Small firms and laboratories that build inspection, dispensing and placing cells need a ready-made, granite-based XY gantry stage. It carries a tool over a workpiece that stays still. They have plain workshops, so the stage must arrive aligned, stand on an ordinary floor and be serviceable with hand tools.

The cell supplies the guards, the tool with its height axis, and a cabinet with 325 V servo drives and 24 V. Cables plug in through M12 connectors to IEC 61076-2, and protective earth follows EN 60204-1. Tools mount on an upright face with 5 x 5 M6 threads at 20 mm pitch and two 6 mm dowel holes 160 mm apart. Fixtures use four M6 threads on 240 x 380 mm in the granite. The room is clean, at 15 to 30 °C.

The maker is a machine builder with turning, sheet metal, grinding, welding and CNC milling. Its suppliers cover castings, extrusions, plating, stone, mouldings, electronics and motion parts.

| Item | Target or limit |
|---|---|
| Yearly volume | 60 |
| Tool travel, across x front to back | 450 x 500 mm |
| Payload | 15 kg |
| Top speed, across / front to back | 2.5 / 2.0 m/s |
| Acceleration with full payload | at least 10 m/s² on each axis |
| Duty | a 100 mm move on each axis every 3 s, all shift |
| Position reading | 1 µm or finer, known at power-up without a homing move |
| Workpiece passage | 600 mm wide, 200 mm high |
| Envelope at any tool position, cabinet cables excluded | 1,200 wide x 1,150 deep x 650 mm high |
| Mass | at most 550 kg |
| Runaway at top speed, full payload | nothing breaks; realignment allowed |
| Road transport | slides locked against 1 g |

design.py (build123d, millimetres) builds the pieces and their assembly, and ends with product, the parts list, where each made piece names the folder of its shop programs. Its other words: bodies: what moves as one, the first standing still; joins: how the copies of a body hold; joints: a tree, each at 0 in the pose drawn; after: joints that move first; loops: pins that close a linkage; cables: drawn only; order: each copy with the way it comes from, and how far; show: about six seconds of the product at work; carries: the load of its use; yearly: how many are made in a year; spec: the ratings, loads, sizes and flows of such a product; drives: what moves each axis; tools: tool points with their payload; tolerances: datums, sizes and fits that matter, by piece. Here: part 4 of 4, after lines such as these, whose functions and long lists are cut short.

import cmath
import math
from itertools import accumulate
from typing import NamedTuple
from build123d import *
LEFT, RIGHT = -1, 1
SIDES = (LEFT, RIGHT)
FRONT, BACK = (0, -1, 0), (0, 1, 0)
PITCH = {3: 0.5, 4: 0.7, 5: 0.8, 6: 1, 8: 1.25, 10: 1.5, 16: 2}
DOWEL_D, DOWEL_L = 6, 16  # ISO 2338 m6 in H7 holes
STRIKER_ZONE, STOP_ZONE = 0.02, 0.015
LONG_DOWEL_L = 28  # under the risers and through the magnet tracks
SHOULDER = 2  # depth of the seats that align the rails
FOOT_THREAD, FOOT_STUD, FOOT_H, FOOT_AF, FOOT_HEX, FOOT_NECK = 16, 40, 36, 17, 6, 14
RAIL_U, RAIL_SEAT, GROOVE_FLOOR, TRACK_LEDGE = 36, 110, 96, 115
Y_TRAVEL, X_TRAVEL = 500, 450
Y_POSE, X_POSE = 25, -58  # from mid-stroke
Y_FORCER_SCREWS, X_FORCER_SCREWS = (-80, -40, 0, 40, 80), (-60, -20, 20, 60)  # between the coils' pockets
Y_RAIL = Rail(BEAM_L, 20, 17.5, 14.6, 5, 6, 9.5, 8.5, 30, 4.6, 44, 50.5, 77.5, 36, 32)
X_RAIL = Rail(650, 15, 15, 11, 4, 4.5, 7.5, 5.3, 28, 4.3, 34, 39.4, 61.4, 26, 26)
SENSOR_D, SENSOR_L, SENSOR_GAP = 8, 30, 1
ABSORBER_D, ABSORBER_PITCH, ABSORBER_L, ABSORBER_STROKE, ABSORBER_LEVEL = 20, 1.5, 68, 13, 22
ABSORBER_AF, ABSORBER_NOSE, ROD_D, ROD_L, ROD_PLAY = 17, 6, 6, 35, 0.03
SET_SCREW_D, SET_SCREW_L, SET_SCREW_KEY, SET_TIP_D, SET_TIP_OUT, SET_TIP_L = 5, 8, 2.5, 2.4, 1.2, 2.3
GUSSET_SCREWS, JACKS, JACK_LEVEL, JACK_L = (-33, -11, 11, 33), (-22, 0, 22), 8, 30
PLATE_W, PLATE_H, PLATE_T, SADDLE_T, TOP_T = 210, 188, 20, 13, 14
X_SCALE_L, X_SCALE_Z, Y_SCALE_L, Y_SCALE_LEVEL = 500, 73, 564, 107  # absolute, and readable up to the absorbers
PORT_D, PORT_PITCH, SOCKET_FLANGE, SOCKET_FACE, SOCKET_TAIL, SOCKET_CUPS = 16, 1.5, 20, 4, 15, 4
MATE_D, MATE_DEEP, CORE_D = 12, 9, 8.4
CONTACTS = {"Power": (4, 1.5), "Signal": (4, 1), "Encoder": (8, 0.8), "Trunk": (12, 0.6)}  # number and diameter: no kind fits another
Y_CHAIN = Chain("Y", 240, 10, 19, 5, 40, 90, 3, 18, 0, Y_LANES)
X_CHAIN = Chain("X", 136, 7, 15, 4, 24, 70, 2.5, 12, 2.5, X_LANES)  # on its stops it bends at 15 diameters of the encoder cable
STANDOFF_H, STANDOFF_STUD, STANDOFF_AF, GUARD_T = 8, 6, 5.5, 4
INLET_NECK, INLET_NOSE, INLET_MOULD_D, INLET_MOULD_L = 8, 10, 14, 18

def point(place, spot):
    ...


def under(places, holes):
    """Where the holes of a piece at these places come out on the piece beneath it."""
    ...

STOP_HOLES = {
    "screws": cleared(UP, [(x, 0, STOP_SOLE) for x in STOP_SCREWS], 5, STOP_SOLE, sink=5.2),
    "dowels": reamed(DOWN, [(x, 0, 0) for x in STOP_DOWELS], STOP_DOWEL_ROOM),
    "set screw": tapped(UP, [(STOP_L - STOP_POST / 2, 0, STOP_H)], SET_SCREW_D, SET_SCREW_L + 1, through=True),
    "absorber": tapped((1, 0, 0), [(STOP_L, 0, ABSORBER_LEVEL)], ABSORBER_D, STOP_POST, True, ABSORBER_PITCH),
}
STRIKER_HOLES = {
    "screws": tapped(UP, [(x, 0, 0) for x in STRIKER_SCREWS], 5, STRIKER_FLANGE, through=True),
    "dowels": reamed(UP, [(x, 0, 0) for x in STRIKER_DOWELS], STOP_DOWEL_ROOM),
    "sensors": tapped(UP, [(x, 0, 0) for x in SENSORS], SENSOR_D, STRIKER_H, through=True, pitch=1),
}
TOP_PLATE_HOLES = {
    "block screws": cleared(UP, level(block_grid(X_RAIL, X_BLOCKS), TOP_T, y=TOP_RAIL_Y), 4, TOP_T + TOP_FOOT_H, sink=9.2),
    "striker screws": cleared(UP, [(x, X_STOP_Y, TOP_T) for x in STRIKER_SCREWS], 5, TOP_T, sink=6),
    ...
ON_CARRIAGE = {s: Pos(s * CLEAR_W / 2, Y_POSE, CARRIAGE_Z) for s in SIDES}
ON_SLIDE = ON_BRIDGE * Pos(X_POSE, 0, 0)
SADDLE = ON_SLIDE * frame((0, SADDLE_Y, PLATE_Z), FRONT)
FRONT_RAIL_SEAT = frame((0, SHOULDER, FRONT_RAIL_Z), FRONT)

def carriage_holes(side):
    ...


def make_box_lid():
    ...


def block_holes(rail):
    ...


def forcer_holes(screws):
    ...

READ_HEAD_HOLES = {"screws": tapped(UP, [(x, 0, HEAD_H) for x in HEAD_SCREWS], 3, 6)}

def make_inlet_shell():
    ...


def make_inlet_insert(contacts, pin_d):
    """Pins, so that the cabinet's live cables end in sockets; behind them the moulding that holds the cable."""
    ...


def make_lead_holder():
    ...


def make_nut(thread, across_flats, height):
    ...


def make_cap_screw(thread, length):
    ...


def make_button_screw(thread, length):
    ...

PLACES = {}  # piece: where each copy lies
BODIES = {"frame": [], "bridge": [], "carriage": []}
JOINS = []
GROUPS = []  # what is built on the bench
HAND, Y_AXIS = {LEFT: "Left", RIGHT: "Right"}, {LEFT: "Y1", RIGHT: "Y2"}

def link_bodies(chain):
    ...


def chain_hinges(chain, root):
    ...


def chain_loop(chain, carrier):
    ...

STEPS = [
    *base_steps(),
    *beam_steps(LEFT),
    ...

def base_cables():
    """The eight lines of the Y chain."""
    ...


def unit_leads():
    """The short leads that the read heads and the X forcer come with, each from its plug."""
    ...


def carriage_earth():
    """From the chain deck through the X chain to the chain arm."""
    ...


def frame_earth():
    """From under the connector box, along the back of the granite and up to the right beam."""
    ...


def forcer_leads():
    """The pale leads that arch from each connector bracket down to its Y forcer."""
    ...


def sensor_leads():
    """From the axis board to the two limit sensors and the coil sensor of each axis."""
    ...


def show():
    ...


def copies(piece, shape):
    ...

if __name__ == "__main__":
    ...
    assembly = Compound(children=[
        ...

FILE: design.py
        *copies("Power inlet insert", make_inlet_insert(*CONTACTS["Power"])),  # Power inlet insert
        *copies("Signal inlet", make_inlet_shell()),  # Signal inlet
        *copies("Signal inlet insert", make_inlet_insert(*CONTACTS["Trunk"])),  # Signal inlet insert
        *copies("Encoder inlet", make_inlet_shell()),  # Encoder inlet
        *copies("Encoder inlet insert", make_inlet_insert(*CONTACTS["Encoder"])),  # Encoder inlet insert
        *copies("Inlet nut", make_nut(PORT_D, 19, 3)),  # Inlet nut
        *copies("Lead holder", make_lead_holder()),  # Lead holder
        *copies("Box lid", make_box_lid()),  # Box lid
        *copies("Screw M3x8", make_cap_screw(3, 8)),  # Screw M3x8
        *copies("Screw M3x10", make_cap_screw(3, 10)),  # Screw M3x10
        *copies("Screw M3x20", make_cap_screw(3, 20)),  # Screw M3x20
        *copies("Screw M3x25", make_cap_screw(3, 25)),  # Screw M3x25
        *copies("Screw M4x8", make_cap_screw(4, 8)),  # Screw M4x8
        *copies("Screw M4x10", make_cap_screw(4, 10)),  # Screw M4x10
        *copies("Screw M4x12", make_cap_screw(4, 12)),  # Screw M4x12
        *copies("Screw M4x16", make_cap_screw(4, 16)),  # Screw M4x16
        *copies("Screw M4x20", make_cap_screw(4, 20)),  # Screw M4x20
        *copies("Screw M4x25", make_cap_screw(4, 25)),  # Screw M4x25
        *copies("Screw M5x12", make_cap_screw(5, 12)),  # Screw M5x12
        *copies("Screw M5x16", make_cap_screw(5, 16)),  # Screw M5x16
        *copies("Screw M5x20", make_cap_screw(5, 20)),  # Screw M5x20
        *copies("Screw M5x30", make_cap_screw(5, 30)),  # Screw M5x30
        *copies("Screw M5x40", make_cap_screw(5, 40)),  # Screw M5x40
        *copies("Screw M6x16", make_cap_screw(6, 16)),  # Screw M6x16
        *copies("Screw M6x25", make_cap_screw(6, 25)),  # Screw M6x25
        *copies("Screw M8x20", make_cap_screw(8, 20)),  # Screw M8x20
        *copies("Screw M10x100", make_cap_screw(10, 100)),  # Screw M10x100
        *copies("Button screw M3x5", make_button_screw(3, 5)),  # Button screw M3x5
        *copies("Button screw M3x8", make_button_screw(3, 8)),  # Button screw M3x8
        *copies("Button screw M4x6", make_button_screw(4, 6)),  # Button screw M4x6
        *copies("Button screw M4x8", make_button_screw(4, 8)),  # Button screw M4x8
        *copies("Button screw M4x10", make_button_screw(4, 10)),  # Button screw M4x10
    ])

ALUMINIUM, SHEET_ALUMINIUM, STEEL, STAINLESS = "aluminium 6061-T6", "aluminium 5052-H32", "mild steel S235", "stainless steel 304"
MADE = {
    (ALUMINIUM, "nickel"): [
        "Riser", "Left beam", "Right beam", "Chain shelf", "Stop block", "Left carriage", "Right carriage", "Gusset", "Lock tab", "Lead cover",
        "Head bracket", "Bridge", "Connector bracket", "Saddle", "Top plate", "Tool plate", "Forcer bracket", "Head spacer", "Chain arm",
    ],
    (STEEL, "nickel"): ["Y inner yoke", "X inner yoke", "Y spacer yoke", "X spacer yoke", "Limit flag", "Striker"],
    (STEEL, "blackened steel"): ["Y outer yoke", "X outer yoke"],
    ("alloy steel 42CrMo4", "nickel"): ["Flexure"],
    (SHEET_ALUMINIUM, "nickel"): ["Chain deck", "Closing plate"],
    (STAINLESS, "stainless steel"): ["Chain tray", "Duct cover", "Connector box", "Box lid"],
    ("stainless steel 303", "stainless steel"): ["Frame insert", "Foot insert", "Work insert"],
    ("acetal (POM)", "white plastic"): ["Chain clamp", "Bridge clamp", "Tray clamp"],
    ("PC", "clear"): ["Board guard"],
    ("FR4", "green plastic"): ["Axis board"],
}


def bought(name, material, finish, grams, threads=()):
    return {"bought": name, "material": material, "finish": finish, "grams": grams, "threads": list(threads)}


def thread(male, diameter, pitch, start, end):
    return {"male": male, "d": diameter, "pitch": pitch, "from": [0, 0, start], "to": [0, 0, end]}


def threads_of(patterns):
    return [{"male": False, "d": h.size, "pitch": h.pitch, "from": spot, "to": end} for h in patterns.values() for spot, end in zip(h.spots, under([Pos()], h))]


SOCKET_THREADS = [thread(True, PORT_D, PORT_PITCH, 0, -SOCKET_TAIL), thread(False, MATE_D, 1, SOCKET_FACE, SOCKET_FACE - MATE_DEEP)]
INLET_THREADS = [thread(True, PORT_D, PORT_PITCH, 0, INLET_NECK)]  # the M12 x 1 nose takes the socket of a cabinet cable, which is left out
PLUG_THREADS = [thread(True, MATE_D, 1, 0, 0.5 - MATE_DEEP)]
POWER_SOCKET = "M12 S-coded panel socket, 3 + PE, solder cups, M16 x 1.5 thread, 630 V, 12 A"
SIGNAL_SOCKET = "M12 A-coded panel socket, 4 pins, solder cups, M16 x 1.5 thread, 30 V, 4 A"
POWER_INLET = "M12 S-coded male panel connector, rear-mounted, 3 + PE, PE contact bonded to the shell, moulded-on cable, M16 x 1.5 thread, 630 V, 12 A"
SIGNAL_INLET = "M12 A-coded male panel connector, rear-mounted, 12 pins, moulded-on cable, M16 x 1.5 thread, 30 V, 1.5 A"
ENCODER_INLET = "M12 A-coded male panel connector, rear-mounted, 8 pins, moulded-on cable, M16 x 1.5 thread, 30 V, 2 A"
CODINGS = {"Power": "M12 S, 3 + PE, straight, 630 V, 12 A", "Signal": "M12 A, 4 pins, straight, 30 V, 4 A", "Encoder": "M12 A, 8 pins, straight, 30 V, 2 A"}
Y_FORCER = "ironless linear motor coil, three-phase, 270 long, 325 V, 63 N/A, 2.1 A, 8.3 A peak, with a Pt1000 in the winding"
X_FORCER = "ironless linear motor coil, three-phase, 150 long, 325 V, 35 N/A, 2.1 A, 10 A peak, with a Pt1000 in the winding"
BRIGHT_SCREWS = ("Screw M3x8", "Screw M4x16", "Screw M5x30", "Screw M5x40", "Screw M8x20")
LEVELLING_FOOT = "swivel machine foot, stud M16 x 40, base 80 with bonded non-slip pad, 1000 kg"
ABSORBER = "hydraulic shock absorber M20 x 1.5, self-compensating, stroke 13, to 3 m/s, 100 J in an emergency stop"
SET_SCREW = "set screw with brass tip M5 x 8, socket 2.5"
Y_BLOCK, X_BLOCK = "profile rail carriage 20, standard, light preload, 17.8 kN", "profile rail carriage 15, standard, light preload, 11.4 kN"
CRASH_DOWELS = {
    "Striker": (STRIKER_HOLES["dowels"], STRIKER_ZONE),
    "Top plate": (TOP_PLATE_HOLES["striker dowels"], STRIKER_ZONE),
    **{f"{HAND[side]} carriage": (carriage_holes(side)["striker dowels"], STRIKER_ZONE) for side in SIDES},
    "Stop block": (STOP_HOLES["dowels"], STOP_ZONE),
}

product = {
    "name": "Granite-based XY linear motor gantry stage",
    "yearly": 60,
    "pieces": {
        **{name: {"folder": name.lower().replace(" ", "_"), "material": material, "finish": finish} for (material, finish), names in MADE.items() for name in names},
        **{name: {"bought": name.replace("Screw", "ISO4762"), "finish": "zinc steel" if name in BRIGHT_SCREWS else "blackened steel"}
           for name in PLACES if name.startswith("Screw")},
        **{name: {"bought": name.replace("Button screw", "ISO7380")} for name in PLACES if name.startswith("Button screw")},
        "Dowel": {"bought": f"ISO2338 {DOWEL_D}x{DOWEL_L}"},
        "Long dowel": {"bought": f"ISO2338 {DOWEL_D}x{LONG_DOWEL_L}"},
        "Dowel bush": bought("drill bush DIN 179 A 6 x 10 x 16", "hardened steel", "ground steel", 6),
        "Foot nut": {"bought": "ISO4035 M16"},
        "Sensor nut": {"bought": "ISO4035 M8x1"},
        "Nut M4": {"bought": "ISO4032 M4"},
        "Nut M6": {"bought": "ISO4032 M6"},
        "Washer M6": {"bought": "ISO7089 M6"},
        "Granite": bought("granite surface plate 1000 x 900 x 110, DIN 876 grade 00, drilled for inserts", "granite", "#787370 stone", 296000),
        "Foot stud": bought(LEVELLING_FOOT, "zinc steel", "zinc steel", 118, [thread(True, FOOT_THREAD, PITCH[FOOT_THREAD], FOOT_H, FOOT_H + FOOT_STUD)]),
        "Foot base": bought(LEVELLING_FOOT, "PA6-GF30", "black plastic", 78),
        "Foot pad": bought(LEVELLING_FOOT, "rubber", "black rubber", 16),
        "Y rail": bought("profile rail 20, 880 long", "bearing steel", "ground steel", 1945),
        "X rail": bought("profile rail 15, 650 long", "bearing steel", "ground steel", 943),
        "Y block": bought(Y_BLOCK, "bearing steel", "ground steel", 276, threads_of(block_holes(Y_RAIL))),
        "Y block caps": bought(Y_BLOCK, "acetal (POM)", "black plastic", 24),
        "X block": bought(X_BLOCK, "bearing steel", "ground steel", 164, threads_of(block_holes(X_RAIL))),
        "X block caps": bought(X_BLOCK, "acetal (POM)", "black plastic", 16),
        "Magnet": bought("block magnet NdFeB N45H, 40 x 25 x 5, black epoxy coat", "neodymium", "black paint", 37.5),
        "Y forcer": bought(Y_FORCER, "aluminium", "black paint", 245, threads_of(forcer_holes(Y_FORCER_SCREWS))),
        "Y blade": bought(Y_FORCER, "epoxy resin", "black plastic", 73),
        "Y winding": bought(Y_FORCER, "copper", "copper", 412),
        "Coil sensor": bought(Y_FORCER, "ceramic", "white plastic", 0.3),
        "X forcer": bought(X_FORCER, "aluminium", "black paint", 138, threads_of(forcer_holes(X_FORCER_SCREWS))),
        "X blade": bought(X_FORCER, "epoxy resin", "black plastic", 46),
        "X winding": bought(X_FORCER, "copper", "copper", 206),
        "X coil sensor": bought(X_FORCER, "ceramic", "white plastic", 0.3),
        "Y scale": bought(f"self-adhesive steel tape scale with absolute code, {Y_SCALE_L} long", "steel", "gold", 10),
        "X scale": bought(f"self-adhesive steel tape scale with absolute code, {X_SCALE_L} long", "steel", "gold", 9),
        "Scale clamp": bought("bonded end clamp for tape scale", "stainless steel", "dark grey paint", 2),
        "Read head": bought("absolute optical linear encoder read head, BiSS-C, 0.1 micron, 5 V 0.2 A", "aluminium", "black paint", 12, threads_of(READ_HEAD_HOLES)),
        "Limit sensor": bought("inductive proximity sensor M8 x 30, PNP, normally closed, range 1.5, 24 V 10 mA", "brass", "nickel", 10,
                               [thread(True, SENSOR_D, 1, 0, SENSOR_L)]),
        "Shock absorber": bought(ABSORBER, "steel", "nickel", 125, [thread(True, ABSORBER_D, ABSORBER_PITCH, -ABSORBER_NOSE, -ABSORBER_L)]),
        "Absorber rod": bought(ABSORBER, "hardened steel", "chrome", 8),
        "Set screw": bought(SET_SCREW, "steel, 45H", "blackened steel", 0.67, [thread(True, SET_SCREW_D, PITCH[SET_SCREW_D], SET_TIP_OUT, SET_SCREW_L)]),
        "Set screw tip": bought(SET_SCREW, "brass", "brass", 0.088),
        "Wear pad": bought("ground tungsten carbide strip 56 x 10 x 2", "tungsten carbide", "ground steel", 16),
        "Ball-tipped screw": bought("thrust set screw with flattened ball M6 x 30", "steel", "blackened steel", 5, [thread(True, 6, PITCH[6], 1.2, JACK_L)]),
        "Y chain link": bought("energy chain link, pitch 38, 90 x 40, least radius 75", "PA6-GF30", "#3c3d40 plastic", 32),
        "Y chain fixed end": bought("energy chain end bracket 90 x 40, with pins and comb", "PA6-GF30", "#3c3d40 plastic", 45),
        "Y chain moving end": bought("energy chain end bracket 90 x 40, with eyes and comb", "PA6-GF30", "#3c3d40 plastic", 45),
        "X chain link": bought("energy chain link, pitch 31, 70 x 24, least radius 60", "PA6-GF30", "#3c3d40 plastic", 17),
        "X chain fixed end": bought("energy chain end bracket 70 x 24, with pins and comb", "PA6-GF30", "#3c3d40 plastic", 23),
        "X chain moving end": bought("energy chain end bracket 70 x 24, with eyes and comb", "PA6-GF30", "#3c3d40 plastic", 23),
        "Power socket": bought(POWER_SOCKET, "brass", "nickel", 18, SOCKET_THREADS),
        "Power socket insert": bought(POWER_SOCKET, "PA6", "black plastic", 3.5),
        "Signal socket": bought(SIGNAL_SOCKET, "brass", "nickel", 18, SOCKET_THREADS),
        "Signal socket insert": bought(SIGNAL_SOCKET, "PA6", "black plastic", 3.5),
        "Power boot": bought("adhesive-lined heat-shrink boot, 12 to 6 mm, 600 V", "polyolefin", "black plastic", 0.45),
        "Signal boot": bought("adhesive-lined heat-shrink boot, 12 to 4 mm", "polyolefin", "black plastic", 0.4),
        "Power inlet": bought(POWER_INLET, "brass", "nickel", 20, INLET_THREADS),
        "Power inlet insert": bought(POWER_INLET, "PA6", "black plastic", 3.5),
        "Signal inlet": bought(SIGNAL_INLET, "brass", "nickel", 20, INLET_THREADS),
        "Signal inlet insert": bought(SIGNAL_INLET, "PA6", "black plastic", 3.5),
        "Encoder inlet": bought(ENCODER_INLET, "brass", "nickel", 20, INLET_THREADS),
        "Encoder inlet insert": bought(ENCODER_INLET, "PA6", "black plastic", 3.5),
        **{f"{kind} cable socket": bought(f"moulded circular cable socket {coding}", "PA6", "black plastic", 12, [thread(False, MATE_D, 1, 0, -MATE_DEEP)])
           for kind, coding in CODINGS.items()},
        **{f"{kind} cable plug": bought(f"moulded circular cable plug {coding}", "PA6", "black plastic", 12, PLUG_THREADS) for kind, coding in CODINGS.items()},
        "Coupling clip": bought("nylon mounting clip for an M12 cable connector, 13 mm, M4", "PA6", "black plastic", 1.5),
        "Inlet nut": bought("lock nut M16 x 1.5, 19 across flats", "brass", "nickel", 2.8, [thread(False, PORT_D, PORT_PITCH, 0, 3)]),
        "Power plug": bought("circular cable plug M12 S, 3 + PE, angled, shielded, 630 V, 12 A", "zinc", "chrome", 22, PLUG_THREADS),
        "Signal plug": bought("circular cable plug M12 A, 4 pins, angled, shielded, 30 V, 4 A", "zinc", "chrome", 22, PLUG_THREADS),

        "Blanking plug": bought("threaded blanking cap M16 x 1.5", "PA6", "black plastic", 2.5, [thread(True, PORT_D, PORT_PITCH, 0, -8)]),
        "Entry plate": bought("slit rubber cable entry grommet for eight cables, cut-out 36 x 40", "rubber", "black rubber", 10),
        "Cable clip": bought("nylon P-clip 6 mm, 10 wide, M4, black", "PA6", "black plastic", 0.65),
        "Lead holder": bought("self-adhesive nylon holder for a 4 mm cable, base 18 x 18", "PA6", "black plastic", 0.6),
        "Earth terminal": bought("crimp ring terminal M4, 1.5-2.5 mm2", "copper", "tin", 0.8),
        "Toothed washer": bought("toothed lock washer DIN 6798 A 4.3", "stainless steel", "stainless steel", 0.1),
        "Standoff": bought("brass spacer pillar M3 x 8, stud 6, tapped 6 deep", "brass", "brass", 1.8,
                           [thread(True, 3, PITCH[3], 0, -STANDOFF_STUD), thread(False, 3, PITCH[3], STANDOFF_H, STANDOFF_H - STANDOFF_STUD)]),
    },
    "bodies": BODIES,
    "joins": JOINS,
    "tolerances": {
        piece: {"features": [{"at": tuple(Vector(spot) - Vector(holes.way) * holes.depth / 2), "d": DOWEL_D, "size": "H7", "position": zone} for spot in holes.spots]}
        for piece, (holes, zone) in CRASH_DOWELS.items()
    },
    "joints": [
        {"name": "y", "type": "slide", "on": "frame", "moves": "bridge", "at": point(ON_CARRIAGE[LEFT], (-RAIL_U, 0, SHOULDER)), "axis": BACK,
         "range": [-Y_TRAVEL / 2 - Y_POSE, Y_TRAVEL / 2 - Y_POSE], "after": dict.fromkeys(link_bodies(Y_CHAIN)[:4], 0)},
        {"name": "x", "type": "slide", "on": "bridge", "moves": "carriage", "at": point(ON_SLIDE * FRONT_RAIL_SEAT, (0, 0, X_RAIL.block_top)), "axis": (1, 0, 0),
         "range": [-X_TRAVEL / 2 - X_POSE, X_TRAVEL / 2 - X_POSE], "after": dict.fromkeys(link_bodies(X_CHAIN)[:2], 0)},
        *chain_hinges(Y_CHAIN, "frame"),
        *chain_hinges(X_CHAIN, "bridge"),
    ],
    "loops": [chain_loop(Y_CHAIN, "bridge"), chain_loop(X_CHAIN, "carriage")],
    "drives": [
        {"joint": "y", "by": ["Y inner yoke-1", "Y forcer-1"], "rated": 130, "peak": 520, "speed": 2000},
        {"joint": "y", "by": ["Y inner yoke-2", "Y forcer-2"], "rated": 130, "peak": 520, "speed": 2000},
        {"joint": "x", "by": ["X inner yoke-1", "X forcer-1"], "rated": 72, "peak": 350, "speed": 2500},
    ],
    "tools": [{"on": "Tool plate-1", "at": point(SADDLE, (0, 0, SADDLE_T + PLATE_T)), "payload_kg": 15}],
    # Supply rails, all from the control cabinet, which is left out; its cables plug into the connector box:
    #   325 V bus, three servo drives, each 2.1 A lasting, with 8.3 A peak in Y and 10 A peak in X, on 12 A connectors and 4 x 0.75 mm2 cable
    #   5 V, 0.2 A, from each drive's encoder port
    #   24 V, 0.1 A, from the cabinet's control supply, by "trunk" to the axis board, which fuses it at 0.3 A
    # Y1 and Y2 forcers: drives 1 and 2, by "Y1 motor" and "Y2 motor" to the brackets' sockets, then the forcers' own leads
    # X forcer: drive 3, by "X motor" through both chains to its socket on the chain arm, then the forcer's own lead
    # Read heads: the drives' encoder inputs, by "Y1 encoder", "Y2 encoder" and "X encoder" to their sockets, then the heads' own leads
    # They are absolute: place, commutation angle and the squareness of Y1 to Y2 are known at power-up, without homing or Hall sensors.
    # These four chain cables come as cordsets, inlet at one end and socket at the other, and are laid into grommet, chains and clamps.
    # Six limit sensors and three coil sensors: by their leads to the axis board, then "trunk" to the drives' inputs
    # Each drive stops when its coil sensor reads 120 C, and also limits the peak current to one second.
    # Protective earth: 10 mm2 from the cabinet to the box's M6 stud. From the box, in 2.5 mm2, "frame earth" bonds the right beam,
    #   "earth" the bridge, and "X earth" goes on to the X carriage. The motor cables' earth cores bond the forcers.
    # The level axes have no brakes or fans. The cabinet's two-channel stop button brakes all three drives and then cuts them.
    # The drives' software limits slow each axis before its ends; the limit sensors back them up, and the shock absorbers take a runaway.
    # The axes are open: the machine that the stage is built into has to guard them.
    "cables": [*base_cables(), *unit_leads(), frame_earth(), carriage_earth(), *forcer_leads(), *sensor_leads()],
    # Screws go in with medium threadlocker, and cables are laid and connected before their boots, clamps and covers
    "order": GROUPS + STEPS,
    "show": show(),
    "carries": [{"on": ["Tool plate-1"], "newtons": 150}],
    "spec": {"grams": 440000},
}
